**Crane-hung vacuum slab lifter: product brief**

**Who and why**
- Stone yards lift slabs flat from benches and stand them upright in racks. One operator with an existing hoist should do both.
- Dealers sell and service it.

**The product**
- A vacuum lifter that hangs on a crane hook, with powered tilt and powered rotation.

**Slabs**
- Rated load 500 kg, up to 30 mm thick, bowed by up to 10 mm.
- Smallest slab 1.8 × 1.1 m. For large slabs the grip must widen by at least 150 mm in length.
- Slabs are often picked up 70 mm off centre, and both movements must still work.

**Movement**
- From flat to upright, 90 degrees, in under 20 s.
- Rotation without end, a quarter turn in under 12 s.
- Worked from a distance. The operator can also steady the load by hand from any side, with up to 400 N.

**Hanging and supply**
- Fits the hook of a 1 t hoist: section 22 × 30 mm, throat 24 mm.
- At most 1.2 m from hook to flat slab, and at most 135 kg.
- Own 24 V supply, 500 W, for 30 lifts a charge at three minutes each, with one tilt and one quarter turn, there and back.

**Safety**
- The grip holds twice the rated load of a centred slab at every tilt, at the vacuum where the warning starts (EN 13155).
- Loss of power, or one torn air line, must not drop the slab. Power loss with a slab held must sound an alarm.
- Release takes two hands.

**Making and service**
- 500 a year.
- We are a steel fabricator. Moulds pay only for parts needed by the thousand, and our deburring drum takes 300 mm at most.
- Stone dust and splashing water.
- Batteries and control parts are changed from the front with hand tools.

The designer's answer:

**What a 500 kg slab asks**

- It weighs 500 × 9.81 = 4,905 N. Upright, only friction holds it. With a coefficient of 0.5, twice the load needs 2 × 4,905 / 0.5 = 19.6 kN of suction. The worst tilt is 63 degrees, where the weight also pulls the slab off: 19.6 × √(1 + 0.5²) = 21.9 kN.
- Picked up 70 mm off centre, it asks 4,905 × 0.07 = 343 N m of the rotation.
- The tilt torque grows with the depth from slab to tilt pin: 49 N m for every 10 mm. The layout must be shallow.

**Decisions**

1. **Eight pads of 250 mm.** Each seals on 228 mm. At -70 kPa, where the alarm starts, it pulls 0.0408 m² × 70 kPa = 2.86 kN, and eight pull 22.9 kN, enough at the worst tilt too if the friction is 0.5. With the alarm at -65 kPa they would be 3% short there. Six would give 17.1 kN, too little. Four would each need a seal of 322 mm for the same pull and support the slab at half as many points.

2. **Pads that follow a bow.** Each pad hangs on a cross pin in upright slots with 15 mm of travel, over two springs. On a stiff, bowed slab that lies flat, only four pads may carry, and they still pull 11.4 kN against 4.9 kN.

3. **Four telescopic arms, 21 degrees off the long axis.** A frame of rails and crossbars needs separate slides for length and width. Here one slide widens both.
   - The arms are 40 × 40 × 3 tubes in 50 mm sockets. A dog bolt locks each in steps of 25 mm, up to 100.
   - The inner pad's pin runs in a slot in the arm, so the arm cannot fall out.
   - Fully out, with four pads carrying, 1,226 N acts 425 mm from the socket's mouth: 521 N m. At the lock hole that gives about 125 MPa, so the tube is S355.

4. **A flat bearing for the rotation.** Two spaced bearings on a shaft would add depth. One crossed roller ring, 25 mm high, takes force and moment together. At worst, near 45 degrees with the slab 70 mm off centre, it sees about 490 N m, an equivalent load of about 12 kN against its static rating of 76.8 kN.

5. **The rotation motor stays on the carrier.** Its pinion runs inside an 80-tooth ring gear in the body. The gearhead's 65 N m × 80/12, less losses, gives about 400 N m for the 343 needed. Only air crosses the joint, through a rotary union on the axis, so rotation has no end. Bare, pinion and ring would draw a finger in. A strip of bent 2 mm sheet, welded under the motor plate, closes the mesh and ends 3 mm from the teeth.

6. **A toothed sector for the tilt.** A linear actuator on a 100 mm lever works on only 71 mm at both ends of 90 degrees. It would need about 13.7 kN just where the upright slab pulls hardest. A sector keeps its leverage.
   - The centre of a 30 mm slab lies up to √(185² + 25²) = 187 mm from the pin: 916 N m. Body, arms and pads add about 55 N m (estimate).
   - The gearhead gives 160 × 78/12 = 1,040 N m, about 990 after losses.
   - The teeth carry 990 / 0.117 = 8.5 kN. The pinion is therefore case-hardened and held at both ends, by the gearhead and a needle bearing. A bent sheet in the bracket closes this mesh too, in front and below, 3 mm from the teeth.
   - The right bush is the worst loaded. At rated torque, teeth, weight and an off-centre slab add up to about 23 kN, or 48 MPa over 30 × 16 mm. At the sector about 15.7 kN acts 21 mm outside that bush, so the 30 mm pin bends at about 125 MPa. It is 42CrMo4.
   - A spring-applied brake on each motor holds without power. Two switches end the tilt, and steel stops follow 1.5 degrees later.

7. **The mast runs through the control box.** A box wholly in front would sit 70 mm further forward. The mast is 60 × 60 × 5 tube in S355. At its front cable hole it sees about 87 MPa, without counting the plate welded over it. The tilt pin lies 22 mm behind the mast's middle, so the upright ring handle passes 33 mm behind the box.

8. **Air that fails slowly.** A check valve and two tanks hold the vacuum when the pump stops. It restarts at -73 kPa, before the alarm. The release valve is bistable, so a flat battery doesn't vent the pads. A 1.4 mm orifice to each arm limits the leak of a torn arm hose. The common hoses in box and mast have no such guard.

9. **Separate supplies for moving and holding.** The stop chain cuts motors and brakes, while pump and alarm stay alive. A 9 V cell sounds the alarm if the 24 V fails with suction on. Release takes the key and the red button together, and the radio cannot release. Side by side, 84 mm apart, one hand could span both, so the key sits in the door's upper left corner.

**Making 500 a year**

- **Mast, bracket, carrier and body:** laser-cut plate and sawn tube, welded and powder-coated. Bearing and gear seats are cut after welding, which would pull them out of line.
- **Deburring:** the sockets are 300 mm long and fit the drum. The body's floor and top plate, 376 mm, don't, so their edges are broken on the mill. Mast, arms and the large sheets are too long as well, and must be deburred by hand.
- **Gears:** the C45 sector is hobbed and the C45 ring turned and its teeth shaped; both have induction-hardened teeth.
- **Pads:** 4,000 a year justify moulds. The housing is die-cast A380 with at least 1.3 degrees of draft. Silicone is moulded round its flange and through twelve holes.
- **Box and door:** 1.5 mm stainless sheet, cut and folded. The box is TIG-welded.
- **Bought:** gearmotors, slewing ring, union, pump, valves, drivers, radio, batteries and fittings.

**Hoses and leads**

- The air hose and the rotation motor's lead run down inside the mast and leave through the fork. The lead hangs in a loop that reaches the upright position.
- A coiled hose follows each arm. Clips hold the feed hoses up under the floor, away from the slab.

**Assembly and service**

1. Weld, machine and coat mast, carrier and body.
2. Screw the ring gear into the body. Screw the bearing under the carrier disc, lower both in and screw them from below.
3. Leak-test union and air block on the bench, then fit them.
4. Fit the rotation drive and the sector, then arms and pads.
5. Pin the carrier to the mast and bolt on the tilt drive.
6. Fill the box's mounting plate on the bench, fit it, and lower the box over the mast.
7. Load batteries, hang the door, connect, leak-test and proof-load flat and upright.

In service, the batteries lift over the tray's edge and come straight out past the open door, and the control parts unscrew from the front.

**Check against the brief**

- Twice the rated load, centred slab: not shown yet. At 63 degrees it is 22.9 kN against 21.9, a factor of 2.1. Upright it is 2.3. The friction of 0.5 is to be tested; below about 0.48 the pads must grow. With the slab 70 mm off centre, the most loaded pad falls to about 1.8.
- Smallest slab: met, the pads span 1,620 × 960 mm of 1,800 × 1,100. With it 70 mm off centre, their seals still end 11 mm inside its edge. Widening: met, 187 mm for the 150 asked.
- Bow of 10 mm: met, 15 mm of travel.
- 30 mm slab, 70 mm off centre: met for the rotation, with 343 of 400 N m. The tilt needs about 970 N m before friction in its bushes, against 990 rated and 1,500 peak: to be tested. At a friction of 0.1 the right bush alone adds 23,000 × 0.015 × 0.1 = 35 N m, which passes the rated torque, so the gearmotor's maker must confirm it for such short loads, or it must grow.
- Flat to upright: the joint turns 90 degrees, but **the slab misses plumb**. It hangs 207 mm behind the eye and 911 below, which leans everything by 13 degrees, or 11 to 12 with the lifter's own weight. A counterweight would cost mass: about 207 kg, half a metre before the eye. Question to the buyer: may slabs lean so in the racks?
- Times: met, 14 s of 20 and 9 s of 12 at rated speed. Endless rotation and radio control: met.
- Hand force: met. 400 N midway between stand-offs 518 mm apart gives about 400 × 0.518 / 4 = 52 N m, or 112 MPa in the S235 ring.
- Hook: met, the eye is 16 mm bar with an opening of 36 × 54 mm, for a throat of 24 and a section of 22 × 30. Hook to flat slab: met, 1,036 of 1,200 mm.
- Mass: about 120 of 135 kg estimated, to be weighed.
- 24 V: met. 500 W: met. Both drives, pump and controls together would draw 21.7 A × 24 V = 521 W, 4% too much, so the relay board lets only one drive run at a time: 14.7 A × 24 V = 353 W at rated current, and 20.7 A × 24 V = 497 W with the tilt at its limit of 17 A.
- 30 lifts: about 0.31 Ah each, 9.2 of 15 Ah; to be tested. The 15 Ah hold for a 20-hour discharge, and in 1.5 hours the batteries give less, so their discharge curve must be checked first.
- Torn air line: **missed for the common hoses** in box and mast, which can vent all eight pads. Each arm's two pads must go on separate circuits, each with its own tank, valves, vacuum switches, hose and union passage. Four pads then pull 11.4 kN at -70 kPa against 11.0 needed, but with the slab 70 mm off centre the most loaded one falls to about 1.8 / 2 = 0.9, so the pads must grow. With one arm's hose torn, six pads at an estimated -53 kPa pull 13.0 kN against the 11.0 that the load needs at the worst tilt, but they share it unevenly: the load on the worst of them must be worked out before release, then tested. Power loss: held and alarmed, holding time to be tested.
- Two-handed release: met. Key and red button are √(202² + 215²) = 295 mm apart, or 265 between their rims, against the 260 that keep one hand from spanning both (ISO 13851). Service from the front: met.
- Dust and splash: the door has a foam seal and the roof a rubber collar, but the mast's hole in the box floor is open, 6 mm at left and right, and needs a collar too; to be tested.

Other weak spots:

- The gap between handle and box closes to 26 mm at the stop: room for fingers, not for a hand. With the slab upright, the rotation can carry a hand into it too. The box's back needs a pressure-sensitive edge that stops the rotation and the tilt upward, but not the tilt back; whether it yields further than the drives run on is to be tested.
- Sector and ring gear run greased, and the covers guard only their meshes. Stone dust sticks to the rest and wears the teeth, so both need full covers.
- All pads share one vacuum circuit.
- The floor is only 7 mm thick between bearing and ring gear, and the proof load must confirm it.

**One torn hose still drops the slab**

The model that follows doesn't have the separate circuits, the larger pads, the sensitive edge, the collar in the box floor or the full gear covers. It can't be released without them, nor before the answer on the lean.

design.py (build123d, millimetres) builds the pieces and their assembly, and ends with product, the parts list, where each made piece names the folder of its shop programs. Its other words: bodies: what moves as one, the first standing still; joins: how the copies of a body hold; joints: a tree, each at 0 in the pose drawn; stops: copies that meet at the end of a range; couples: gears, screws, belts and cables; springs: their two ends; cables: drawn only; order: each copy with the way it comes from, and how far; show: about six seconds of the product at work; stands: false if it is held, hung or bolted down; mounted: what a wall, door or bench holds; bends: pressed aside as the other moves; carries: the load of its use; yearly: how many are made in a year; spec: the ratings, loads, sizes and flows of such a product; drives: what moves each axis; tools: tool points with their payload. Part 1 of 4:

FILE: design.py
"""Crane-hung vacuum slab lifter, 500 kg: powered tilt and rotation, eight sprung pads on four telescopic arms."""
from math import acos, atan2, cos, degrees, hypot, pi, radians, sin, sqrt, tan

from build123d import *


# ---- Axes. Mast sizes count from its middle, at the height of the tilt pin; carrier and frame sizes from the pad plane, on the rotation axis.
PIVOT_Y, PIVOT_Z = 45, 170  # the tilt pin on the carrier
PIN_BEHIND = 22  # the pin lies behind the mast's middle, so that the upright ring handle stays 33 from the box, and 25 at the stop (ISO 13854)
OVERRUN = 1.5  # degrees from each limit switch to its steel stop
TILT, SPIN = 47.5, -5.5
PAYLOAD = 500
SLAB = (2030, 1380, 12)
LOW_CORNER = PIVOT_Y + SLAB[0] / 2 * sin(radians(-SPIN)) + SLAB[1] / 2 * cos(radians(SPIN))
PIN_HEIGHT = LOW_CORNER * sin(radians(TILT)) + (PIVOT_Z + SLAB[2]) * cos(radians(TILT))

# ---- Mast
MAST, MAST_WALL, MAST_R = 60, 5, 8
MAST_FROM, MAST_TO = 70, 735
CAP_T, CAP_SIDE = 8, 70
EYE_D, EYE_R, EYE_LEG = 16, 26, 105  # takes the hook of a 1 t hoist
TANG_T, TANG_H = 15, 69
FORK_T, FORK_R, FORK_SHOULDER, WELD_GROOVE = 15, 30, 35, 5  # the groove under the mast's side wall is welded full, against the tongue
TONGUE_W, TONGUE_TO, MAST_PLUG, MAST_PLUGS_Z = MAST - 2 * MAST_R, 135, 16, (92, 118)  # each fork plate reaches into the mast, and is plug-welded there
STOP_PIN, STOP_PIN_L, STOP_LEVER = 20, 40, 58  # two dowels in the sector meet the edges of the right fork plate
PIN_D, PIN_PLAY, PIN_HEAD, PIN_HEAD_T, PIN_LOCK_R = 30, 0.03, 60, 8, 23
CLIP_GROOVE, CLIP_SLOT, CLIP_T = 28.6, 1.6, 1.5  # DIN 471, 30 x 1.5
BUSH_OD, BUSH_L, BUSH_FLANGE, BUSH_T = 34, 16, 42, 2
SIDE_PLAY = 0.5  # between each bush's flange and the carrier
CHEEK_X = MAST / 2 + BUSH_T + SIDE_PLAY
SENSORS_AT, SENSOR_D, SENSOR_L, SENSOR_GAP = [(-12, 48), (-36, 55)], 8, 26, 1.5  # the flat and upright limit switches, from the pin
TARGET_D, TRIP = 12, 1  # a switch changes over when the edge of the steel is TRIP from its middle
LOOM_Z, LOOM_HOLE = 462, 22  # the cables' way into the mast
OUTLET_AT = (-8, 157)  # where the tilt motor's lead leaves the mast
PLATE_BOLTS_Z, ACCESS_HOLE, CLAMP_SCREWS = (500, 640), 12, [(-14, 390), (14, 390)]
CELL_Z, CELL_SCREWS = 448, [(0, -35), (0, 35)]  # the alarm's own cell, on the mast's front
LEDGE_T, LEDGE_REACH, LEDGE_BOLTS = 8, 104, [(-15, -123), (15, -123)]  # the ledge under the box

# ---- Tilt drive
TILT_M, TILT_PINION_Z, SECTOR_Z, TILT_SHIFT = 3, 12, 78, 0.4  # tooth counts
THINNING = 0.12  # each gear's share of the backlash
TILT_CENTRES, TILT_MESH = TILT_M * (TILT_PINION_Z + SECTOR_Z) / 2, 140
TILT_MOTOR_Y, TILT_MOTOR_Z = PIN_BEHIND + TILT_CENTRES * cos(radians(TILT_MESH)), TILT_CENTRES * sin(radians(TILT_MESH))
SECTOR_T, SECTOR_R, SECTOR_FOOT, SECTOR_TEETH = 25, 92, 67, (8, 32)  # teeth between these pitches
SECTOR_BOLTS, BOLT_Z = (-54, -18, 18, 54), 123
SECTOR_DOWELS, DOWEL_D, DOWEL_L = (-36, 36), 10, 30  # they carry the tilt torque into the rib, and the bolts' washers keep them in
DOWEL_DEPTH, KNOCK_OUT = 16.5, 5  # their blind holes in the sector, with a way for the air and a punch
DOWEL_GRIP = 0.03  # the holes that hold dowels are reamed so much under size
GEARHEAD, GEARHEAD_PCD, GEARHEAD_GRIP, PILOT_H = 90, 104, 52, 2.5
TILT_HEAD_L, TILT_MOTOR_D, TILT_MOTOR_L, TILT_PILOT = 95, 85, 172, 60
BRAKE_L = 32
TILT_FACE, TILT_SHANK, TILT_SHANK_L, TILT_KEY_L, TILT_SHAFT = 27, 30, 44, 40, 45  # the pinion is cut on a shank, keyed in the gearhead's hollow shaft
KEY, KEY_H, KEY_IN_SHAFT, KEY_IN_HUB, SHANK_PLAY = 8, 7, 4, 3.3, 0.01  # DIN 6885
SET_SCREW, SET_SCREW_L, SET_SCREW_AT = 5, 6, 5  # holds each shank in its shaft
FLANGE_X, FLANGE_T = 61, 10
JOURNAL_D, JOURNAL_L, NEEDLE_OD, NEEDLE_L, NEEDLE_GRIP = 25, 14, 32, 12, 0.02  # the pinion's far end runs in an HK2512, seat N6
STEADY_X, STEADY_T, STEADY_R, STEADY_LIP, STEADY_TOP = 16, 15, 22, 28, -96  # the bearing lies between this plate's lip and the teeth
BACK_T, BACK_FROM, BACK_TO, SIDE_T = 10, 112, 178, 8
SHELF_Z, SHELF_T, SHELF_RIGHT, SHELF_FRONT, SHELF_ROOM, SIDE_FRONT = 133, 10, 138, -127, 8, -110
PLUG_AT, PLUG_SCREWS = (54, -88), [(0, -16), (0, 16)]
COVER_T, SECTOR_COVER_AT, SECTOR_COVER_LEG = 2, (-108, 60), 24  # the cover's lower front corner, and its leg under the pinion, which ends 3 from the sector's teeth

# ---- Carrier and rotation drive
DISC_D, DISC_T, DISC_Z, DISC_HUB, DISC_RELIEF, UNION_HOLE = 228, 12, 66, 86, 156, 34
BEARING_ID, BEARING_OD, BEARING_H, BEARING_SPLIT, TRACK = 90, 210, 25, 147.5, 7  # bolted crossed roller ring
INNER_PCD, OUTER_PCD, BEARING_SCREWS, OUTER_PHASE, BEARING_SINK = 112, 187, 12, 3, 8.6  # screw circles of the RU148
SEAT_DEPTH, RELIEF, PILOT_PLAY, RING_PLAY = 2, 1, 0.04, 0.16  # seats of bearing and ring gear
DISC_TOP = DISC_Z + DISC_T
CHEEK_T, LUG_R, CHEEK_FOOT, SHOULDER_Z = 12, 36, (15, 100), 157
RIB_X, RIB_T, RIB_FOOT, RIB_SPAN, RIB_TOP, OVER_BODY = CHEEK_X + SECTOR_T, 15, 84, (-128, 117), 141, 103
RIB_SEAT, RIB_SEAT_FROM = 1, 101  # the rib's face for sector and stay is milled after welding, square to the pin
RIB_WASHER = (35, 13, 5)
STAY_BOLTS, STAY_TOP, STAY_TOE = (-60, -96), 195, 125
STAY_DOWELS, STAY_DOWEL_L = (-78, -114), 24  # they set the rotation pinion in its ring gear
MOTOR_PLATE_T, MOTOR_PLATE_Y, MOTOR_PLATE_LEFT = 10, (-170, -70), -48
SLEW_M, SLEW_PINION_Z, RING_Z, SLEW_SHIFT = 3, 12, 80, 0.3  # tooth counts
SLEW_CENTRES, SLEW_OFFSET = SLEW_M * (RING_Z - SLEW_PINION_Z) / 2, 18
SLEW_HEAD_L, SLEW_MOTOR_D, SLEW_MOTOR_L, SLEW_PILOT = 67, 76, 165, 48
LEAD_WAY, LEAD_Z = 135, 24  # the rotation motor's lead leaves it toward the free side of the fork
SLEW_FACE, SLEW_SHANK, SLEW_SHANK_L, SLEW_KEY_L, SLEW_SHAFT = 20, 25, 32, 28, 40  # the pinion and the gearhead's hollow shaft
RING_COVER, RING_COVER_END, RING_COVER_GAP = 24.5, 10, 2  # from the pinion's axis to the cover's inside, and to its ends, 3 from the ring's teeth; the gap is over the disc
RING_OD, RING_BORE, RING_TIP, RING_H, RING_FACE, RING_PCD, RING_SCREWS = 272, 250, 236.2, 56, 18, 261, 8
UNION_D, UNION_H, UNION_FLATS, UNION_FLATS_FROM, UNION_Z = 30, 67, 26, 27, 47  # the rotary union stands on its rotor
UNION_ROTOR, ROTOR_HEX, ROTOR_HEX_H, ROTOR_SEAL = 16, 19, 8, (20.6, 13.7, 2)  # the rotor is tightened on a bonded seal
KEEPER_D, KEEPER_T, KEEPER_PLAY, UNION_PCD = 62, 4, 1, 47  # the keeper only stops the union's housing from turning, and leaves it free to follow the rotor

# ---- Centre body and arms; lengths along an arm count from the body's corner
BODY, BODY_CORNER, OPENING = (376, 350), 20, 274
FLOOR_Z, FLOOR_T, TOP_T, WALL_T, WALL_INSET = 35, 10, 5, 4, 5
EDGE_BREAK = 0.3  # on floor and top plate, where the hand meets them; too small to draw
FLOOR_TOP = FLOOR_Z + FLOOR_T
BEARING_Z, INNER_SEAT = FLOOR_TOP - SEAT_DEPTH, 140
ARM_ROOT, ARM_ANGLE = (190, 165), 21
PLUG_WELD, PLUG_WELDS = 8, [(x, y) for x in (-150, 150) for y in (-150, 150)]  # holes for plug welds under the sockets
SOCKET, SOCKET_WALL, SOCKET_R, SOCKET_SPAN = 50, 4.5, 7, (-95, 205)
ARM, ARM_WALL, ARM_R, ARM_SPAN = 40, 3, 5, (-60, 595)
ARM_Z, TOP_Z = FLOOR_TOP + SOCKET / 2, FLOOR_TOP + SOCKET
INNER_PAD, OUTER_PAD, LOCK_AT, STAND_AT = 125, 530, 150, 74
ARM_STROKE, ARM_STEP = 100, 25
LOCK_D, LOCK_PITCH, LOCK_L, WELD_NUT = 8, 1.25, 20, (14, 6.5)
LOCK_DOG, LOCK_DOG_L, LOCK_HOLE = 6, 4, 6.5  # DIN 561
HANDLE_R, HANDLE_D, HANDLE_WALL, HANDLE_ARC, STAND = 322, 20, 2, 359.9, (20, 30, 4)
AIR_BLOCK, AIR_BLOCK_T, AIR_BLOCK_SCREW, GALLERY = 50, 16, 25, 6
ORIFICE = 1.4  # one to each arm: a torn hose lets in 15 l/min, against which the pump holds -53 kPa in the other six pads
FEED_CLIP, BRANCH_CLIP, CLIP_REACH, CLIP_WALL, CLIP_W = (165, 66), (174, 112), 11, 1.3, 10  # clips hold the hoses up under the floor
G8, G8_PITCH, G4, G4_PITCH = 9.73, 0.907, 13.16, 1.337  # G1/8 and G1/4 pipe threads

# ---- Pads
PAD_D, PAD_STROKE, PAD_PIN, PAD_PIN_L, PAD_HOLE = 250, 15, 10, 65, 10.2
DOME_R, DOME_BASE, DOME_FLOOR, DOME_RIM, DOME_TOP, RIM_T = 75, 10, 14, 28, 86, 4.5
DOME_CROWN = [(55, 62), (24, DOME_TOP)]
DRAFT, RIB_DRAFT, SLOT_DRAFT, ROOT_FILLET = 1.5, 1.3, 2, 1.5
CHANNEL, CHANNEL_WALL, DOME_RIBS, DOME_RIB_T = 50.6, 7.6, (-46, -19, 19, 46), 5.4
PAD_SLOT, PORT_Y, PORT_BOSS, PORT_Z, PORT_BORE = 10.6, 54, 18, 24, 14
SPRING_OD, SPRING_WIRE, SPRING_COILS, SPRING_PRELOAD, SPRING_BOSS, SPRING_BOSS_H = 23, 1.6, 3.5, 10, 18, 12
SPRINGS_AT = [(-50, 0), (50, 0)]  # on both sides of the pin, so that an upright pad droops less than 5 degrees
BOND_HOLE, BOND_HOLES, BOND_R = 8, 12, 86  # the rubber runs through these holes in the housing's flange
PAD_LANDS, PAD_CAVITY, PAD_SEAL = [(22, 32), (64, 74), (88, 96)], 4, 228  # the face on the slab
BACKING_R, LIP_SQUEEZE = 96, 0.8  # the flange that is moulded in behind the outer land; how far the free lip stands proud
LIP_T, PAD_SHOULDER, SPACER_L = 2, [(111, 9), (99, 17), (81, 22)], 5.5

# ---- Control box; places on door and mounting plate are (x, height above the tilt pin)
BOX_W, BOX_H, BOX_D, BOX_T, BOX_LIP, BOX_Z, BOX_BACK = 380, 460, 180, 1.5, 18.5, 240, 40
BOX_FRONT, BOX_MID, BOX_FLOOR = BOX_BACK - BOX_D, BOX_Z + BOX_H / 2, BOX_Z + BOX_T
CORNER_GAP, MAST_PLAY = 0.2, 1
DOOR_W, DOOR_H, DOOR_D, HINGE_IN, HINGE_POST = 340, 419, 22, 13, 20
DOOR_MID = BOX_Z + HINGE_POST + DOOR_H / 2
HINGE_X, HINGE_Y = DOOR_W / 2 - HINGE_IN, BOX_FRONT + HINGE_IN
PANEL_HOLE, GAUGE_HOLE, METER_HOLE, LATCH_HOLE, EARTH_HOLE = 22.3, 40.4, (29, 9), (20, 64), 5.3
GAUGE_AT, METER_AT, LATCH_AT, EARTH_AT = (0, 610), (0, 553), (-127, 470), (152, 643)
CONTROL_PITCH, LAMP_Z, BUTTON_Z = 84, 514, 430
LAMPS_AT = [(k * CONTROL_PITCH, LAMP_Z) for k in (-1, 0, 1)]
KEY_AT = (-118, 645)  # 265 from the release button, rim to rim, so that one hand cannot span both (ISO 13851)
BUTTONS_AT = [(-CONTROL_PITCH, BUTTON_Z), KEY_AT, (CONTROL_PITCH, BUTTON_Z)]
LEGEND_W, LEGEND_REACH, LEGEND_T, LEGEND_WAYS = 32, 30, 1, (180, 0, 180)  # a legend plate under each bezel
STOP_L, STOP_LEGS, BUFFER_T = 160, (30, 18), 2  # the 3 mm foam buffer is drawn squeezed
DOOR_SEAL, DOOR_SEAL_T, SEAL_SQUEEZE = 10, 3, 0.8  # a strip behind the box's lips presses on the door's sides
COLLAR, COLLAR_T, COLLAR_GRIP = (100, 78), 3, 0.6  # closes the roof round the mast
SOUNDER_AT = (-70, 396)  # (y, z) on the right wall
RECEIVER_AT, RECEIVER_GAP, RECEIVER, RECEIVER_LID = (-95, 600), 18, (80, 170, 51), 24  # (y, z) on the left wall
INLET_AT, INLET_HOLE, INLET_FLATS = (-60, 434), 15.9, 14.3  # takes a strain relief bushing for a 9 mm cord
CHARGE_AT, CHARGE_HOLE = (-10, 456), 16.2  # the charging socket
POST_HOLE, NUT_HOLE, SMALL_POST_HOLE = 8.7, 5.4, 4.2  # for self-clinching M6, M4 and M3 parts
# Everything from here to the board lies inside the box
PLATE, PLATE_T = (324, 410), 2
PLATE_SCREWS = [(x, BOX_MID + z) for x in (-152, 152) for z in (-196, 196)]
BATTERY, BATTERY_X, BATTERY_Y, BATTERY_GAP = (151, 98, 98), -6, -85, 0.5  # both come straight out past the open door
TRAY_L, TRAY_W, TRAY_H, TRAY_T, TRAY_TAB, TRAY_STUD, TRAY_FOOT = 308, 103, 14, 2, 50, 105, (20, 60, 25)
TRAY_STUDS, TRAY_Z = [(-TRAY_STUD, BATTERY_Y), (TRAY_STUD, BATTERY_Y)], BOX_FLOOR + TRAY_FOOT[2]
BATTERY_Z = TRAY_Z + TRAY_T
CLAMP_WINGS, CLAMP_LEGS, CLAMP_T, CLAMP_PAD = (140, 60), (76, 32), 3, 3  # the 4 mm foam pad is drawn squeezed
TANK, TANK_WALL, TANK_R, TANK_L, TANK_LID_T, TANK_END_T, TANK_PORT = (120, 60), 2, 4, 150, 6, 3, 32
TANK_FOOT, TANK_SCREW = (30, 196, 3), 91
TANKS_AT = [(-100, 364), (100, 364)]
PUMP_AT, PUMP_SCREWS = (-96, 524), [(x, y) for x in (-56, 56) for y in (-32, 32)]
VALVE_AT, VALVE_SCREWS = (-80, 586), [(-38, 0), (38, 0)]
BLOCK_AT, BLOCK, BLOCK_SCREWS, BLOCK_PORTS, BLOCK_OUTLET = (-76, 642), (80, 30), [(-11, 10), (34, 10)], (-24, 2, 24), 13
DRIVERS_AT, DRIVER_SCREWS = [(70, 508), (130, 508)], [(0, -32), (0, 32)]
CONTACTOR_AT, CONTACTOR_SCREWS = (131, 661), [(-21, 0)]
FUSE_AT, FUSE_SCREWS = (68, 661), [(-28, 0), (28, 0)]
FOOT_T = 3
BOARD_AT, BOARD, BOARD_T, BOARD_POST = (100, 598), (120, 92), 1.6, 10
BOARD_HOLES = [(x * (BOARD[0] / 2 - 5), y * (BOARD[1] / 2 - 5)) for x in (-1, 0, 1) for y in (-1, 1)]
PLUGS = {name: (x, y) for y, row in ((33, {"supply": -44, "door": -25, "radio": 1, "switches": 22, "sounder": 35, "contactor": 46}),
                                     (-33, {"pump": -44, "valve": -31, "cell": -19, "limits": -5, "tilt": 14, "rotation": 36})) for name, x in row.items()}

CLEAR = {3: 3.4, 4: 4.5, 5: 5.5, 6: 6.6, 8: 9, 10: 11, 12: 13.5}  # ISO 273, medium
UP, DOWN = (Align.CENTER, Align.CENTER, Align.MIN), (Align.CENTER, Align.CENTER, Align.MAX)
CUT = Mode.SUBTRACT


# ---------------------------------------------------------------- features that many pieces use
def polar(r, angle, centre=(0, 0)):
    return (centre[0] + r * cos(radians(angle)), centre[1] + r * sin(radians(angle)))


def circle_of(d, count, start=0, centre=(0, 0)):
    return [polar(d / 2, start + 360 * k / count, centre) for k in range(count)]


def around(centres, offsets):
    return [(x + u, y + v) for x, y in centres for u, v in offsets]


def touch(point, centre, r, side):
    """Where a line from the point touches the circle."""
    dx, dy = point[0] - centre[0], point[1] - centre[1]
    return polar(r, degrees(atan2(dy, dx) + side * acos(r / hypot(dx, dy))), centre)


def at(origin, z=(0, 0, 1), x=None):
    """A place whose z axis points along z."""
    return Plane(origin, x or ((1, 0, 0) if abs(z[0]) < 0.9 else (0, 1, 0)), z).location


def boss(d, z0, z1, places=((0, 0),), mode=Mode.ADD):
    with Locations(*[(x, y, z0) for x, y in places]):
        Cylinder(d / 2, z1 - z0, align=UP, mode=mode)


def bore(d, z0, z1, places=((0, 0),)):
    boss(d, z0, z1, places, CUT)


def drill(d, depth, places):
    """Holes that go into the piece at each place, against its z axis."""
    with Locations(*places):
        Cylinder(d / 2, depth, align=DOWN, mode=CUT)


def holes(d, places):
    with Locations(*places):
        Circle(d / 2, mode=CUT)


def block(xs, ys, zs, r=0, mode=Mode.ADD):
    with BuildSketch(Plane.XY.offset(zs[0])) as outline:
        with Locations((sum(xs) / 2, sum(ys) / 2)):
            RectangleRounded(xs[1] - xs[0], ys[1] - ys[0], r) if r else Rectangle(xs[1] - xs[0], ys[1] - ys[0])
    extrude(outline.sketch, zs[1] - zs[0], mode=mode)


def hexagon(flats, z0, z1, mode=Mode.ADD):
    with BuildSketch(Plane.XY.offset(z0)) as outline:
        RegularPolygon(flats / 2, 6, major_radius=False)
    extrude(outline.sketch, z1 - z0, mode=mode)


def turn(profile, mode=Mode.ADD):
    """Revolves a profile of (radius, z) about the z axis."""
    with BuildSketch(Plane.XZ) as half:
        Polygon(*profile, align=None)
    revolve(half.sketch, Axis.Z, mode=mode)


def blind(d, depth, places):
    """Blind holes, with the drill's point beyond their depth."""
    with BuildPart() as hole:
        turn([(0, 0), (d / 2, 0), (d / 2, -depth), (0, -depth - 0.3 * d)])
    with Locations(*places):
        add(hole.part, mode=CUT)


def tube(w, h, wall, r, plane, length):
    with BuildSketch(plane) as section:
        RectangleRounded(w, h, r)
        RectangleRounded(w - 2 * wall, h - 2 * wall, r - wall, mode=CUT)
    extrude(section.sketch, length)


def flank(m, z, shift, thinning, inner, outer, steps=6):
    """One side of an involute tooth, 20 degrees, as (radius, half angle) from the inside out."""
    alpha = radians(20)
    base = m * z / 2 * cos(alpha)
    half = (m * (pi / 2 + 2 * shift * tan(alpha)) - thinning) / (m * z) + tan(alpha) - alpha
    first, last = (sqrt(max(r / base, 1) ** 2 - 1) for r in (inner, outer))
    rolls = [first + (last - first) * k / steps for k in range(steps + 1)]
    return [(base * hypot(1, t), degrees(half - t + atan2(t, 1))) for t in rolls]


def tip_r(m, z, shift):
    return m * (z / 2 + 1 + shift)


def root_r(m, z, shift):
    return m * (z / 2 - 1.25 + shift)


def gear(m, z, shift, thinning=THINNING, root=None, tip=None):
    """The outline of a spur gear, with a tooth on +x."""
    root, tip = root or root_r(m, z, shift), tip or tip_r(m, z, shift)
    side = flank(m, z, shift, thinning, root, tip)
    with BuildSketch() as outline:
        with BuildLine():
            for a in (360 * k / z for k in range(z)):
                for way in (-1, 1):
                    Spline(*[polar(r, a + way * h) for r, h in side])
                    if side[0][0] > root + 0.01:
                        Line(polar(root, a + way * side[0][1]), polar(side[0][0], a + way * side[0][1]))
                ThreePointArc(polar(tip, a - side[-1][1]), polar(tip, a), polar(tip, a + side[-1][1]))
                ThreePointArc(polar(root, a + side[0][1]), polar(root, a + 180 / z), polar(root, a + 360 / z - side[0][1]))
        make_face()
    return outline.sketch


def angle_section(plane, legs, t):
    """A bent angle: the outer corner at the origin, legs along x and y, inside radius t."""
    with BuildSketch(plane) as section:
        with BuildLine():
            FilletPolyline((legs[0], 0), (0, 0), (0, legs[1]), radius=2 * t)
            FilletPolyline((legs[0], t), (t, t), (t, legs[1]), radius=t)
            Line((legs[0], 0), (legs[0], t))
            Line((0, legs[1]), (t, legs[1]))
        make_face()
    return section.sketch


def pan(w, h, depth, t):
    """A folded pan, open toward +z, inside radius t."""
    block((2 * t - w / 2, w / 2 - 2 * t), (2 * t - h / 2, h / 2 - 2 * t), (0, t))
    for quarter, (out, half) in enumerate([(w / 2, h / 2), (h / 2, w / 2)] * 2):
        with BuildPart() as side:
            extrude(angle_section(Plane((out, 0, 0), (0, 0, 1), (0, -1, 0)), (2 * t + 1, 2 * t + 1), t), half - 2 * t, both=True)
            block((out - t, out), (t + CORNER_GAP - half, half - t - CORNER_GAP), (2 * t, depth))
        add(side.part, rotation=(0, 0, 90 * quarter))


# ---------------------------------------------------------------- mast
LOOM_WAYS = [*[at((way * MAST / 2, 0, LOOM_Z), (way, 0, 0)) for way in (-1, 1)], at((OUTLET_AT[0], -MAST / 2, OUTLET_AT[1]), (0, -1, 0))]


def mast_holes():
    """(diameter, depth, place, tapped)"""
    front = lambda x, z: at((x, -MAST / 2, z), (0, -1, 0))
    return ([(5, MAST_WALL, front(*p), True) for p in CLAMP_SCREWS] + [(4, MAST_WALL, front(x, CELL_Z + z), True) for x, z in CELL_SCREWS]
            + [(MAST_PLUG, MAST_WALL, at((way * MAST / 2, 0, z), (way, 0, 0)), False) for way in (-1, 1) for z in MAST_PLUGS_Z]
            + [(d, deep, front(0, z), False) for z in PLATE_BOLTS_Z for d, deep in ((CLEAR[6], MAST), (ACCESS_HOLE, MAST_WALL))]
            + [(LOOM_HOLE, MAST_WALL, place, False) for place in LOOM_WAYS])


def make_mast():
    with BuildPart() as mast:
        tube(MAST, MAST, MAST_WALL, MAST_R, Plane.XY.offset(MAST_FROM), MAST_TO - MAST_FROM)
        for d, depth, place, _ in mast_holes():
            drill(d, depth, [place])
    return mast.part


FORK_CORNERS = {way: (way * FORK_SHOULDER - PIN_BEHIND, MAST_FROM) for way in (-1, 1)}  # front and rear, from the pin
FORK_TANGENTS = {way: touch(corner, (0, 0), FORK_R, -way) for way, corner in FORK_CORNERS.items()}


def fork_outline():
    """A lug round the pin, two shoulders for the mast's end, and the tongue."""
    front, rear = (way * TONGUE_W / 2 - PIN_BEHIND for way in (-1, 1))
    with BuildSketch() as outline:
        with BuildLine():
            Polyline(FORK_TANGENTS[-1], FORK_CORNERS[-1], (front, MAST_FROM), (front, TONGUE_TO), (rear, TONGUE_TO), (rear, MAST_FROM), FORK_CORNERS[1], FORK_TANGENTS[1])
            ThreePointArc(FORK_TANGENTS[1], (0, -FORK_R), FORK_TANGENTS[-1])
        make_face()
        chamfer(outline.vertices().group_by(Axis.Y)[-1], 3)
    return outline.sketch


def fork_plate():
    """The outer face is on top."""
    with BuildPart() as plate:
        extrude(fork_outline(), FORK_T)
        block((-2 * MAST, 2 * MAST), (MAST_FROM - WELD_GROOVE, TONGUE_TO), (FORK_T - MAST_WALL, FORK_T), mode=CUT)
        bore(BUSH_OD, 0, FORK_T)
        turn([(0, FORK_T - BUSH_T), (BUSH_OD / 2, FORK_T - BUSH_T), (BUSH_OD / 2 + BUSH_T, FORK_T), (0, FORK_T)], CUT)  # clears the bend of the bush's flange
    return plate.part


def make_fork_plate():
    with BuildPart() as plate:
        add(fork_plate())
        bore(SENSOR_D, 0, FORK_T, SENSORS_AT)
    return plate.part


def make_left_fork_plate():
    with BuildPart() as plate:
        add(fork_plate())
        mirror(about=Plane.XY.offset(FORK_T / 2), mode=Mode.REPLACE)
    return plate.part


def make_mast_cap():
    with BuildPart() as cap:
        block((-CAP_SIDE / 2, CAP_SIDE / 2), (-MAST / 2, MAST / 2), (0, CAP_T), MAST_R)
    return cap.part


def make_eye_tang():
    with BuildPart() as tang:
        block((EYE_D / 2 - EYE_R, EYE_R - EYE_D / 2), (0, TANG_H), (0, TANG_T))
    return tang.part


def make_lifting_eye():
    with BuildPart() as eye:
        with BuildLine(Plane.XZ):
            Line((-EYE_R, 0), (-EYE_R, EYE_LEG))
            ThreePointArc((-EYE_R, EYE_LEG), (0, EYE_LEG + EYE_R), (EYE_R, EYE_LEG))
            Line((EYE_R, EYE_LEG), (EYE_R, 0))
        with BuildSketch():
            with Locations((-EYE_R, 0)):
                Circle(EYE_D / 2)
        sweep()
    return eye.part


def make_box_ledge():
    with BuildPart() as ledge:
        with BuildSketch() as outline:
            with Locations((0, -MAST / 2)):
                Rectangle(MAST, LEDGE_REACH, align=(Align.CENTER, Align.MAX))
            fillet(outline.vertices().group_by(Axis.Y)[0], 5)
            holes(8, LEDGE_BOLTS)
        extrude(amount=LEDGE_T)
    return ledge.part


PIN_GRIP = CHEEK_T + 2 * CHEEK_X + SECTOR_T + 1  # from the head to the circlip, which only backs up the screw in the head
PIN_L = PIN_GRIP + CLIP_SLOT + 4


def tilt_pin_profile(stock=0.0):
    r, head = (PIN_D - PIN_PLAY) / 2 + stock, PIN_HEAD / 2
    return [(0, PIN_L), (r - 1, PIN_L), (r, PIN_L - 1), (r, 0), (head, 0), (head, 1 - PIN_HEAD_T), (head - 1, -PIN_HEAD_T), (0, -PIN_HEAD_T)]


def make_tilt_pin():
    with BuildPart() as pin:
        turn(tilt_pin_profile())
        turn([(CLIP_GROOVE / 2, PIN_GRIP), (PIN_D, PIN_GRIP), (PIN_D, PIN_GRIP + CLIP_SLOT), (CLIP_GROOVE / 2, PIN_GRIP + CLIP_SLOT)], CUT)
        bore(CLEAR[6], -PIN_HEAD_T, 0, [(0, -PIN_LOCK_R)])
    return pin.part


# ---------------------------------------------------------------- tilt drive
BACK_Y = -MAST / 2 - BACK_T
TILT_MOTOR_AT = (TILT_MOTOR_Y, TILT_MOTOR_Z)


def make_bracket_back():
    with BuildPart() as back:
        with BuildSketch():
            Polygon((-MAST / 2, BACK_FROM), (FLANGE_X, BACK_FROM), (FLANGE_X, SHELF_Z + SHELF_T),
                    (MAST / 2, SHELF_Z + SHELF_T), (MAST / 2, BACK_TO), (-MAST / 2, BACK_TO), align=None)
            holes(LOOM_HOLE + 5, [OUTLET_AT])  # room for the grommet
        extrude(amount=BACK_T)
    return back.part


def make_bracket_shelf():
    with BuildPart() as shelf:
        with BuildSketch() as outline:
            Polygon((-MAST / 2, SHELF_FRONT), (SHELF_RIGHT, SHELF_FRONT), (SHELF_RIGHT, BACK_Y), (-MAST / 2, BACK_Y), align=None)
            fillet(outline.vertices().group_by(Axis.X)[-1], 5)
            holes(SLEW_MOTOR_D + 2 * SHELF_ROOM, [(0, PIN_BEHIND + SLEW_MOTOR_AT[1] - PIVOT_Y)])  # room for the rotation motor when the slab lies flat
            holes(4, around([PLUG_AT], PLUG_SCREWS))
        extrude(amount=SHELF_T)
    return shelf.part


def make_bracket_side():
    with BuildPart() as side:
        with BuildSketch() as outline:
            Polygon((SIDE_FRONT, SHELF_Z - 6), (BACK_Y, BACK_FROM), (MAST / 2 - MAST_R, BACK_FROM), (MAST / 2 - MAST_R, BACK_TO),
                    (BACK_Y, BACK_TO), (SIDE_FRONT, SHELF_Z + SHELF_T + 6), align=None)
            fillet(outline.vertices(), 4)
        extrude(amount=SIDE_T)
    return side.part


def make_bracket_flange():
    with BuildPart() as flange:
        with BuildSketch() as outline:
            low = round(TILT_MOTOR_Z - GEARHEAD / 2)
            Polygon((SHELF_FRONT, low), (-MAST / 2, low), (-MAST / 2, SHELF_Z), (SHELF_FRONT, SHELF_Z), align=None)
            fillet(outline.vertices().group_by(Axis.Y)[0], 4)
            holes(TILT_PILOT + PILOT_PLAY, [TILT_MOTOR_AT])
            holes(6, circle_of(GEARHEAD_PCD, 4, 45, TILT_MOTOR_AT))
        extrude(amount=FLANGE_T)
    return flange.part


def make_bracket_steady():
    top, heel = (STEADY_TOP, SHELF_Z), (BACK_Y, BACK_FROM)
    front, rear = touch(top, TILT_MOTOR_AT, STEADY_R, 1), touch(heel, TILT_MOTOR_AT, STEADY_R, -1)
    with BuildPart() as steady:
        with BuildSketch():
            with BuildLine():
                Polyline(front, top, (BACK_Y, SHELF_Z), heel, rear)
                ThreePointArc(rear, polar(STEADY_R, 270, TILT_MOTOR_AT), front)
            make_face()
            holes(STEADY_LIP, [TILT_MOTOR_AT])
        extrude(amount=STEADY_T)
        bore(NEEDLE_OD - NEEDLE_GRIP, STEADY_T - NEEDLE_L, STEADY_T, [TILT_MOTOR_AT])
        with Locations((*TILT_MOTOR_AT, STEADY_T)):
            Cone(NEEDLE_OD / 2 - 0.5, NEEDLE_OD / 2 + 0.5, 1, align=DOWN, mode=CUT)
    return steady.part


def make_sector_cover():
    """A bent sheet in front of the pinion and under it, as wide as the room between steady and flange."""
    with BuildPart() as cover:
        extrude(angle_section(Plane.YZ, (SECTOR_COVER_LEG, SHELF_Z - SECTOR_COVER_AT[1]), COVER_T), (FLANGE_X - STEADY_X - STEADY_T) / 2, both=True)
    return cover.part


def key_place(shank, shank_l):
    """The floor of the keyway, on +x, from the shank's root."""
    return at((shank / 2 - KEY_IN_SHAFT, 0, shank_l / 2), (1, 0, 0), (0, 0, 1))


def pinion(m, z, shift, face, shank, shank_l, key_l, journal=None):
    """Teeth from z = 0, the keyed shank above them, a journal below."""
    r, top = (shank - SHANK_PLAY) / 2, face + shank_l
    with BuildPart() as wheel:
        extrude(gear(m, z, shift), face)
        turn([(0, face), (r, face), (r, top - 1), (r - 1, top), (0, top)])
        if journal:
            r, low = (journal[0] - SHANK_PLAY) / 2, -journal[1]
            turn([(0, 0), (r, 0), (r, low + 1), (r - 1, low), (0, low)])
        add(Pos(0, 0, face) * key_place(shank, shank_l) * key(key_l), mode=CUT)
    return wheel.part


TILT_PINION = (TILT_M, TILT_PINION_Z, TILT_SHIFT, TILT_FACE, TILT_SHANK, TILT_SHANK_L, TILT_KEY_L, (JOURNAL_D, JOURNAL_L))
SLEW_PINION = (SLEW_M, SLEW_PINION_Z, SLEW_SHIFT, SLEW_FACE, SLEW_SHANK, SLEW_SHANK_L, SLEW_KEY_L)


def make_tilt_pinion():
    return pinion(*TILT_PINION)


def make_rotation_pinion():
    return pinion(*SLEW_PINION)


def sector_blank(rim):
    """A disc with a flat foot, and a raised arc for the teeth."""
    start, end = ((k + 0.5) * 360 / SECTOR_Z for k in SECTOR_TEETH)
    with BuildSketch() as blank:
        with BuildLine():
            Polyline(polar(rim, start), (0, 0), polar(rim, end))
            ThreePointArc(polar(rim, start), (0, rim), polar(rim, end))
        make_face()
        Circle(SECTOR_R)
        with Locations((0, -SECTOR_FOOT)):
            Rectangle(2 * rim, rim, align=(Align.CENTER, Align.MAX), mode=CUT)
    return blank.sketch


SECTOR_HOLES, SECTOR_DOWEL_HOLES = ([(y, BOLT_Z - PIVOT_Z) for y in row] for row in (SECTOR_BOLTS, SECTOR_DOWELS))


def bearing_of(p):
    return degrees(atan2(p[1], p[0]))


# By the way that the frame tilts: -1 down to flat, 1 up to upright
TILT_ENDS = {-1: 0, 1: 90}
TARGETS = [polar(hypot(*p), bearing_of(p) - tilt - way * degrees((TARGET_D / 2 - TRIP) / hypot(*p))) for p, (way, tilt) in zip(SENSORS_AT, TILT_ENDS.items())]
STOP_HOLES = [polar(hypot(FORK_R + STOP_PIN / 2, STOP_LEVER), bearing_of(FORK_TANGENTS[way]) + way * bearing_of((FORK_R + STOP_PIN / 2, STOP_LEVER)) - tilt - way * OVERRUN)
              for way, tilt in TILT_ENDS.items()]


def make_tilt_sector():
    with BuildPart() as sector:
        with BuildSketch():
            add(sector_blank(tip_r(TILT_M, SECTOR_Z, -TILT_SHIFT) + 1))
            add(gear(TILT_M, SECTOR_Z, -TILT_SHIFT), mode=Mode.INTERSECT)
            holes(PIN_D, [(0, 0)])
            holes(12, SECTOR_HOLES)
            holes(KNOCK_OUT, SECTOR_DOWEL_HOLES)
            holes(TARGET_D, TARGETS)  # each limit switch sees steel until its hole arrives
            holes(STOP_PIN - DOWEL_GRIP, STOP_HOLES)
        extrude(amount=SECTOR_T)
        blind(DOWEL_D, DOWEL_DEPTH, [Pos(x, y, SECTOR_T) for x, y in SECTOR_DOWEL_HOLES])
        turn([(0, 0.5), (PIN_D / 2, 0.5), (PIN_D / 2 + 0.5, 0), (0, 0)], CUT)
    return sector.part


# ---------------------------------------------------------------- carrier and rotation drive
PIVOT = (PIVOT_Y, PIVOT_Z)
PIN_LOCK = (PIVOT_Y, PIVOT_Z - PIN_LOCK_R)
SLEW_MOTOR_AT = (0, -SLEW_CENTRES - SLEW_OFFSET)
OUTER_HOLES, INNER_HOLES = circle_of(OUTER_PCD, BEARING_SCREWS, OUTER_PHASE), circle_of(INNER_PCD, BEARING_SCREWS)
UNION_HOLES, RING_HOLES = circle_of(UNION_PCD, 3, 90), circle_of(RING_PCD, RING_SCREWS)
AIR_BLOCK_HOLES = circle_of(2 * AIR_BLOCK_SCREW, 2, 90)


def make_carrier_disc():
    with BuildPart() as disc:
        boss(DISC_D, 0, DISC_T)
        hub, step, seat = (d / 2 for d in (DISC_HUB, DISC_RELIEF, BEARING_OD + PILOT_PLAY))
        turn([(hub, 0), (hub, SEAT_DEPTH + RELIEF), (step, SEAT_DEPTH + RELIEF), (step, SEAT_DEPTH), (seat, SEAT_DEPTH), (seat, 0)], CUT)
        bore(UNION_HOLE, 0, DISC_T)
        bore(8, 0, DISC_T, OUTER_HOLES)
        bore(5, 0, DISC_T, UNION_HOLES)
    return disc.part


def make_carrier_cheek():
    toe, shoulder = (CHEEK_FOOT[0], DISC_TOP), (CHEEK_FOOT[1], SHOULDER_Z)
    front, rear = touch(toe, PIVOT, LUG_R, -1), (PIVOT_Y + sqrt(LUG_R ** 2 - (PIVOT_Z - SHOULDER_Z) ** 2), SHOULDER_Z)
    with BuildPart() as cheek:
        with BuildSketch() as outline:
            with BuildLine():
                Polyline(front, toe, (CHEEK_FOOT[1], DISC_TOP), shoulder, rear)
                ThreePointArc(rear, polar(LUG_R, 90, PIVOT), front)
            make_face()
            fillet([v for v in outline.vertices() if abs(v.Y - SHOULDER_Z) < 0.01], 3)
            holes(PIN_D, [PIVOT])
            holes(6, [PIN_LOCK])
        extrude(amount=CHEEK_T)
        with Locations(PIVOT):
            Cone(PIN_D / 2 + 0.5, PIN_D / 2, 0.5, align=UP, mode=CUT)
    return cheek.part


RIB_HOLES = [(PIVOT_Y + y, BOLT_Z) for y in SECTOR_BOLTS] + [(y, BOLT_Z) for y in STAY_BOLTS]
SECTOR_DOWELS_AT, STAY_DOWELS_AT = [(PIVOT_Y + y, BOLT_Z) for y in SECTOR_DOWELS], [(y, BOLT_Z) for y in STAY_DOWELS]
RIB_DOWEL_HOLES = SECTOR_DOWELS_AT + STAY_DOWELS_AT


def make_carrier_rib():
    with BuildPart() as rib:
        with BuildSketch() as outline:
            Polygon((-RIB_FOOT, DISC_TOP), (RIB_FOOT, DISC_TOP), (RIB_FOOT, OVER_BODY), (RIB_SPAN[1], OVER_BODY), (RIB_SPAN[1], RIB_TOP),
                    (RIB_SPAN[0], RIB_TOP), (RIB_SPAN[0], OVER_BODY), (-RIB_FOOT, OVER_BODY), align=None)
            fillet([v for v in outline.vertices() if v.Y > DISC_TOP + 1], 6)
            holes(CLEAR[12], RIB_HOLES)
            holes(DOWEL_D - DOWEL_GRIP, RIB_DOWEL_HOLES)
        extrude(amount=RIB_T)
        block(RIB_SPAN, (RIB_SEAT_FROM, RIB_TOP), (0, RIB_SEAT), mode=CUT)
    return rib.part


def make_motor_stay():
    clear = SECTOR_R + 2
    edge = lambda z: (PIVOT_Y - sqrt(clear ** 2 - (z - PIVOT_Z) ** 2), z)
    with BuildPart() as stay:
        with BuildSketch() as outline:
            with BuildLine():
                Polyline(edge(STAY_TOP), (MOTOR_PLATE_Y[0], STAY_TOE), (MOTOR_PLATE_Y[0], OVER_BODY), (edge(BOLT_Z)[0], OVER_BODY), edge(BOLT_Z))
                ThreePointArc(edge(BOLT_Z), edge(PIVOT_Z), edge(STAY_TOP))
            make_face()
            fillet([v for v in outline.vertices() if v.Y > OVER_BODY + 1], 4)
            holes(12, [(y, BOLT_Z) for y in STAY_BOLTS])
            holes(DOWEL_D, STAY_DOWELS_AT)
        extrude(amount=CHEEK_T)
    return stay.part


def make_motor_plate():
    with BuildPart() as plate:
        with BuildSketch() as outline:
            right, (front, rear) = RIB_X - CHEEK_T, MOTOR_PLATE_Y
            Polygon((MOTOR_PLATE_LEFT, front), (right, front), (right, rear), (MOTOR_PLATE_LEFT, rear), align=None)
            fillet(outline.vertices().group_by(Axis.X)[0], 5)
            holes(SLEW_PILOT + PILOT_PLAY, [(0, -SLEW_CENTRES)])
            holes(6, circle_of(GEARHEAD_PCD, 4, 45, SLEW_MOTOR_AT))
        extrude(amount=MOTOR_PLATE_T)
    return plate.part


def make_ring_gear_cover():
    """A strip bent round the pinion, open toward the ring gear."""
    with BuildPart() as cover:
        with BuildSketch():
            with BuildLine():
                for side in (RING_COVER, RING_COVER + COVER_T):
                    FilletPolyline((-side, -RING_COVER_END), (-side, side), (side, side), (side, -RING_COVER_END), radius=side - RING_COVER + COVER_T)
                for way in (-1, 1):
                    Line((way * RING_COVER, -RING_COVER_END), (way * (RING_COVER + COVER_T), -RING_COVER_END))
            make_face()
        extrude(amount=OVER_BODY - DISC_TOP - RING_COVER_GAP)
    return cover.part


def make_union_keeper():
    with BuildSketch() as opening:
        Circle(UNION_D / 2 + KEEPER_PLAY)
        Rectangle(UNION_FLATS + KEEPER_PLAY, KEEPER_D, mode=Mode.INTERSECT)
    with BuildPart() as keeper:
        with BuildSketch():
            Circle(KEEPER_D / 2)
            add(opening.sketch, mode=CUT)
            holes(CLEAR[5], UNION_HOLES)
        extrude(amount=KEEPER_T)
    return keeper.part


RING_GAPS = dict(m=SLEW_M, z=RING_Z, shift=SLEW_SHIFT, thinning=-THINNING)
RING_ROOT = SLEW_M * (RING_Z / 2 + 1.25 + SLEW_SHIFT)
RING_THREAD, RING_DRILL = 12, 15


def make_ring_gear():
    with BuildPart() as ring:
        boss(RING_OD, 0, RING_H)
        bore(RING_BORE, 0, RING_H - RING_FACE)
        extrude(gear(**RING_GAPS, root=RING_TIP / 2, tip=RING_ROOT), RING_H, mode=CUT)
        chamfer([e for e in ring.edges().filter_by(GeomType.CIRCLE) if e.radius > RING_OD / 2 - 1], 0.5)
        bore(6, 0, RING_THREAD, RING_HOLES)
        blind(5, RING_DRILL, [Pos(x, y) * Rot(180, 0, 0) for x, y in RING_HOLES])
    return ring.part


# ---------------------------------------------------------------- centre body and arms
def body_outline():
    with BuildSketch() as outline:
        Rectangle(*BODY)
        chamfer(outline.vertices(), BODY_CORNER)
    return outline.sketch


QUARTERS = [(1, 1), (-1, 1), (-1, -1), (1, -1)]
# Each clip: where its hose lies, and the way to its screw
CLIPS = ([((x * FEED_CLIP[0], y * FEED_CLIP[1]), 90 * y) for x, y in QUARTERS] + [((x * BRANCH_CLIP[0], y * BRANCH_CLIP[1]), 90 + 90 * x) for x, y in QUARTERS])
CLIP_HOLES = [polar(CLIP_REACH, way, p) for p, way in CLIPS]


def make_body_floor():
    with BuildPart() as floor:
        extrude(body_outline(), FLOOR_T)
        seat, pilot, outer = FLOOR_T - SEAT_DEPTH, (BEARING_ID - PILOT_PLAY) / 2, (RING_OD + RING_PLAY) / 2
        turn([(pilot, FLOOR_T), (pilot, seat), (INNER_SEAT / 2, seat), (INNER_SEAT / 2, seat - RELIEF), (outer, seat - RELIEF), (outer, FLOOR_T)], CUT)
        bore(UNION_HOLE, 0, FLOOR_T)
        bore(CLEAR[8], 0, FLOOR_T, INNER_HOLES)
        bore(CLEAR[6], 0, FLOOR_T, RING_HOLES)
        bore(5, 0, FLOOR_T, AIR_BLOCK_HOLES + CLIP_HOLES)
        bore(PLUG_WELD, 0, FLOOR_T, PLUG_WELDS)
    return floor.part


def make_body_top():
    with BuildPart() as top:
        extrude(body_outline(), TOP_T)
        bore(OPENING, 0, TOP_T)
    return top.part


# The walls end where their inner faces meet the sockets.
WALL_X, WALL_Y = (side / 2 - WALL_INSET - WALL_T for side in BODY)
ACROSS = SOCKET / 2 / cos(radians(ARM_ANGLE))
FRONT_WALL_L = 2 * int(ARM_ROOT[0] + (WALL_Y - ARM_ROOT[1] - ACROSS) / tan(radians(ARM_ANGLE)))
SIDE_WALL_L = 2 * int(ARM_ROOT[1] - ACROSS + (WALL_X - ARM_ROOT[0]) * tan(radians(ARM_ANGLE)))


def body_wall(length):
    with BuildPart() as wall:
        Box(length, SOCKET, WALL_T, align=UP)
    return wall.part


def make_front_wall():
    return body_wall(FRONT_WALL_L)


def make_side_wall():
    return body_wall(SIDE_WALL_L)


SOCKET_HOLES = [(PAD_HOLE, SOCKET, at((INNER_PAD, SOCKET / 2, 0), (0, 1, 0))), (CLEAR[LOCK_D], SOCKET_WALL, at((LOCK_AT, 0, SOCKET / 2)))]


def make_arm_socket():
    with BuildPart() as socket:
        tube(SOCKET, SOCKET, SOCKET_WALL, SOCKET_R, Plane.YZ.offset(SOCKET_SPAN[0]), SOCKET_SPAN[1] - SOCKET_SPAN[0])
        for d, depth, place in SOCKET_HOLES:
            drill(d, depth, [place])
    return socket.part


ARM_SLOT_AT, ARM_SLOT = INNER_PAD - ARM_STROKE / 2, (ARM_STROKE - 1, PAD_PIN + 1)
LOCK_HOLES = range(LOCK_AT - ARM_STROKE, LOCK_AT + 1, ARM_STEP)


def make_extension():
    with BuildPart() as arm:
        tube(ARM, ARM, ARM_WALL, ARM_R, Plane.YZ.offset(ARM_SPAN[0]), ARM_SPAN[1] - ARM_SPAN[0])
        drill(PAD_HOLE, ARM, [at((OUTER_PAD, ARM / 2, 0), (0, 1, 0))])
        drill(LOCK_HOLE, ARM_WALL, [Pos(x, 0, ARM / 2) for x in LOCK_HOLES])  # the lock bolt's dog enters one, and its shoulder clamps the wall
        with BuildSketch(Plane.XZ):  # the inner pad's pin runs in this slot and stops the arm both ways
            with Locations((ARM_SLOT_AT, 0)):
                SlotCenterToCenter(*ARM_SLOT)
        extrude(amount=ARM, both=True, mode=CUT)
    return arm.part


def make_ring_handle():
    with BuildPart() as handle:
        with BuildSketch(Plane.XZ):
            with Locations((HANDLE_R, 0)):
                Circle(HANDLE_D / 2)
                Circle(HANDLE_D / 2 - HANDLE_WALL, mode=CUT)
        revolve(axis=Axis.Z, revolution_arc=HANDLE_ARC)  # the ends are butt-welded
    return handle.part


def make_handle_stand():
    with BuildPart() as stand:
        block((-STAND[0] / 2, STAND[0] / 2), (-STAND[1] / 2, STAND[1] / 2), (0, STAND[2]), 3)
    return stand.part


PORT_THREAD, PORT_DRILL, ROTOR_THREAD, ROTOR_DRILL, AIR_GALLERY = 8, 10, 8, 10.5, 20
AIR_SCREWS, AIR_SINK = circle_of(2 * AIR_BLOCK_SCREW, 2, 45), 11.2  # countersunk, so that nothing can touch the slab
AIR_PORTS = [at((*polar(AIR_BLOCK / 2, a), 0), (*polar(1, a), 0), (0, 0, 1)) for a in (0, 90, 180, 270)]


def port(places, depth, gallery=GALLERY):
    """A G1/8 port, and the gallery behind it."""
    drill(G8, PORT_THREAD, places)
    blind(8.8, PORT_DRILL, places)
    blind(gallery, depth, places)


def make_air_block():
    with BuildPart() as manifold:
        Box(AIR_BLOCK, AIR_BLOCK, AIR_BLOCK_T)
        port(AIR_PORTS, AIR_GALLERY, ORIFICE)
        drill(G4, ROTOR_THREAD, [Pos(0, 0, AIR_BLOCK_T / 2)])
        blind(11.8, ROTOR_DRILL, [Pos(0, 0, AIR_BLOCK_T / 2)])
        bore(CLEAR[5], -AIR_BLOCK_T / 2, AIR_BLOCK_T / 2, AIR_SCREWS)
        with Locations(*[(x, y, -AIR_BLOCK_T / 2) for x, y in AIR_SCREWS]):
            Cone(AIR_SINK / 2, 0, AIR_SINK / 2, align=UP, mode=CUT)
    return manifold.part


# ---------------------------------------------------------------- pads
RIM_R = DOME_R - tan(radians(DRAFT)) * (DOME_RIM - DOME_FLOOR)
SLOT_AT = (0, ARM_Z - PAD_STROKE / 2)


def pocket(xs, ys):
    """A drafted pocket between ribs, down to the housing's floor."""
    with BuildPart() as room:
        with BuildSketch(Plane.XY.offset(DOME_FLOOR)):
            with Locations((sum(xs) / 2, sum(ys) / 2)):
                RectangleRounded(xs[1] - xs[0], ys[1] - ys[0], 2 * ROOT_FILLET)
        extrude(amount=DOME_TOP - DOME_FLOOR, taper=-RIB_DRAFT)
        fillet(room.edges().group_by(Axis.Z)[0], ROOT_FILLET)
    return room.part


def pad_rim(low, high):
    """The housing's rim and flange, which the rubber is moulded round; `low` and `high` are its inner radii."""
    with BuildPart() as rim:
        with BuildSketch(Plane.XZ) as half:
            Polygon((low, DOME_BASE), (BACKING_R, DOME_BASE), (BACKING_R - 0.2, DOME_FLOOR), (DOME_R, DOME_FLOOR), (RIM_R, DOME_RIM), (high, DOME_RIM), align=None)
            fillet([v for v in half.vertices() if abs(v.X - DOME_R) < 0.01], ROOT_FILLET)
        revolve(axis=Axis.Z)
        with Locations(*[(x, y, DOME_BASE) for x, y in circle_of(2 * BOND_R, BOND_HOLES, 180 / BOND_HOLES)]):
            Cone(BOND_HOLE / 2, BOND_HOLE / 2 + 0.3, DOME_FLOOR - DOME_BASE, align=UP, mode=CUT)
    return rim.part

def pad_housing_shell():
    """The casting without its slots: a ribbed dome, with a channel that straddles the arm."""
    beyond, rim = DOME_R + 10, RIM_R - 1
    ribs = [-beyond, *[x + way * DOME_RIB_T / 2 for x in DOME_RIBS for way in (-1, 1)], beyond]
    channel, cells = pocket((-beyond, beyond), (-CHANNEL / 2, CHANNEL / 2)), [pocket(xs, (CHANNEL / 2 + CHANNEL_WALL, beyond)) for xs in zip(ribs[::2], ribs[1::2])]
    with BuildPart() as housing:
        with BuildSketch(Plane.XZ):
            with BuildLine():
                Polyline(DOME_CROWN[-1], (0, DOME_TOP), (0, DOME_BASE), (rim, DOME_BASE), (rim, DOME_RIM))
                ThreePointArc((rim, DOME_RIM), *DOME_CROWN)
            make_face()
        revolve(axis=Axis.Z)
        add(channel, mode=CUT)
        with PolarLocations(0, 2):
            add(cells, mode=CUT)
        add(pad_rim(RIM_R - RIM_T, RIM_R - RIM_T + 1))
        with Locations(*[(x, y, DOME_FLOOR) for x, y in SPRINGS_AT]):  # guides of the springs
            Cone(SPRING_BOSS / 2, SPRING_BOSS / 2 - 0.5, SPRING_BOSS_H, align=UP)
            Cone(SPRING_BOSS / 2 - 4, SPRING_BOSS / 2 - 3.4, SPRING_BOSS_H, align=UP, mode=CUT)
        with Locations((0, PORT_Y, DOME_FLOOR)):
            Cone(PORT_BOSS / 2 + 0.5, PORT_BOSS / 2, PORT_Z - DOME_FLOOR, align=UP)
        with Locations((0, PORT_Y, DOME_BASE)):  # the port is cored, then drilled
            Cone(3.2, 4, PORT_Z - DOME_BASE, align=UP, mode=CUT)
    return housing.part


def pad_slot(length):
    """The pin's slot in the wall at -y, widening outward by the draft of its core."""
    with BuildPart() as slot:
        with BuildSketch(Plane.XZ.offset(CHANNEL / 2)):
            with Locations(SLOT_AT):
                SlotOverall(PAD_STROKE + PAD_PIN, PAD_SLOT, rotation=90)
        extrude(amount=length, taper=-SLOT_DRAFT)
    return slot.part


def make_pad_housing():
    with BuildPart() as housing:
        add(pad_housing_shell())
        with PolarLocations(0, 2):
            add(pad_slot(CHANNEL_WALL), mode=CUT)
        bore(G8, DOME_BASE, PORT_Z, [(0, PORT_Y)])
    return housing.part


def pad_back():
    """The pad's outer shape: lip, rounded shoulder, and the collar round the housing."""
    with BuildPart() as pad:
        with BuildSketch(Plane.XZ):
            with BuildLine():
                Polyline(PAD_SHOULDER[-1], (DOME_R + 4, DOME_RIM - 1), (DOME_R + 3, DOME_RIM), (0, DOME_RIM), (0, 0), (PAD_SEAL / 2, 0),
                         (PAD_SEAL / 2 + 2 * LIP_SQUEEZE, -LIP_SQUEEZE), (PAD_D / 2, -LIP_SQUEEZE), (PAD_D / 2, LIP_T), PAD_SHOULDER[0])
                ThreePointArc(*PAD_SHOULDER)
            make_face()
        revolve(axis=Axis.Z)
    return pad.part


def make_pad_rubber():
    with BuildPart() as pad:
        add(pad_back())
        add(pad_rim(0, 0), mode=CUT)
        edges = [r for land in PAD_LANDS for r in land]
        for inner, outer in zip([0, *edges[1::2]], [*edges[::2], PAD_SEAL / 2]):  # the vacuum's room, between the lands
            turn([(inner, 0), (outer, 0), (outer - (1 if outer in edges else 8), PAD_CAVITY), (inner + bool(inner), PAD_CAVITY)], CUT)
        with PolarLocations(0, 6, 30):  # grooves lead the air across the lands
            Box(100, 6, PAD_CAVITY, align=(Align.MIN, Align.CENTER, Align.MIN), mode=CUT)
        bore(PORT_BORE, 0, DOME_BASE, [(0, PORT_Y)])
    return pad.part


INNER_SPRING_L, OUTER_SPRING_L = ARM_Z - SOCKET / 2 - DOME_FLOOR, ARM_Z - ARM / 2 - DOME_FLOOR


def ring(outer, inner, length):
    with BuildPart() as sleeve:
        boss(outer, 0, length)
        bore(inner, 0, length)
    return sleeve.part


def make_inner_pad_spring():
    return ring(SPRING_OD, SPRING_OD - 2 * SPRING_WIRE, INNER_SPRING_L)


def make_outer_pad_spring():
    return ring(SPRING_OD, SPRING_OD - 2 * SPRING_WIRE, OUTER_SPRING_L)


# ---------------------------------------------------------------- control box
def mast_way():
    """The mast's hole in roof and floor, with room for the eye and the cap to pass."""
    with BuildSketch() as way:
        RectangleRounded(CAP_SIDE + 2 * MAST_PLAY, MAST + 2 * MAST_PLAY, MAST_R)
    return way.sketch


# (diameter, height from the box's middle, depth from its back) in the walls; (diameter, x, depth from the front) in roof and floor
BACK_POSTS = [(x, z - BOX_MID) for x, z in PLATE_SCREWS]
WALL_HOLES = {way: [(d, z - BOX_MID, BOX_BACK - y) for d, (y, z) in cuts]
              for way, cuts in ((-1, [(CLEAR[8], RECEIVER_AT)]), (1, [(CHARGE_HOLE, CHARGE_AT), (PANEL_HOLE, SOUNDER_AT)]))}
ROOF_HOLES = [(POST_HOLE, -HINGE_X, HINGE_IN)]
FLOOR_HOLES = [(d, x, y - BOX_FRONT) for d, places in ((POST_HOLE, [(HINGE_X, HINGE_Y)]), (CLEAR[8], LEDGE_BOLTS), (CLEAR[6], TRAY_STUDS)) for x, y in places]
LIP_END = 2 * BOX_T + CORNER_GAP  # a lip's bend stops so far short of the box's corner


INLET_HIGH, INLET_DEEP = INLET_AT[1] - BOX_MID, BOX_BACK - INLET_AT[0]


def inlet_cutout():
    with BuildSketch() as cutout:
        Circle(INLET_HOLE / 2)
        Rectangle(INLET_HOLE + 1, INLET_FLATS, mode=Mode.INTERSECT)
    return cutout.sketch
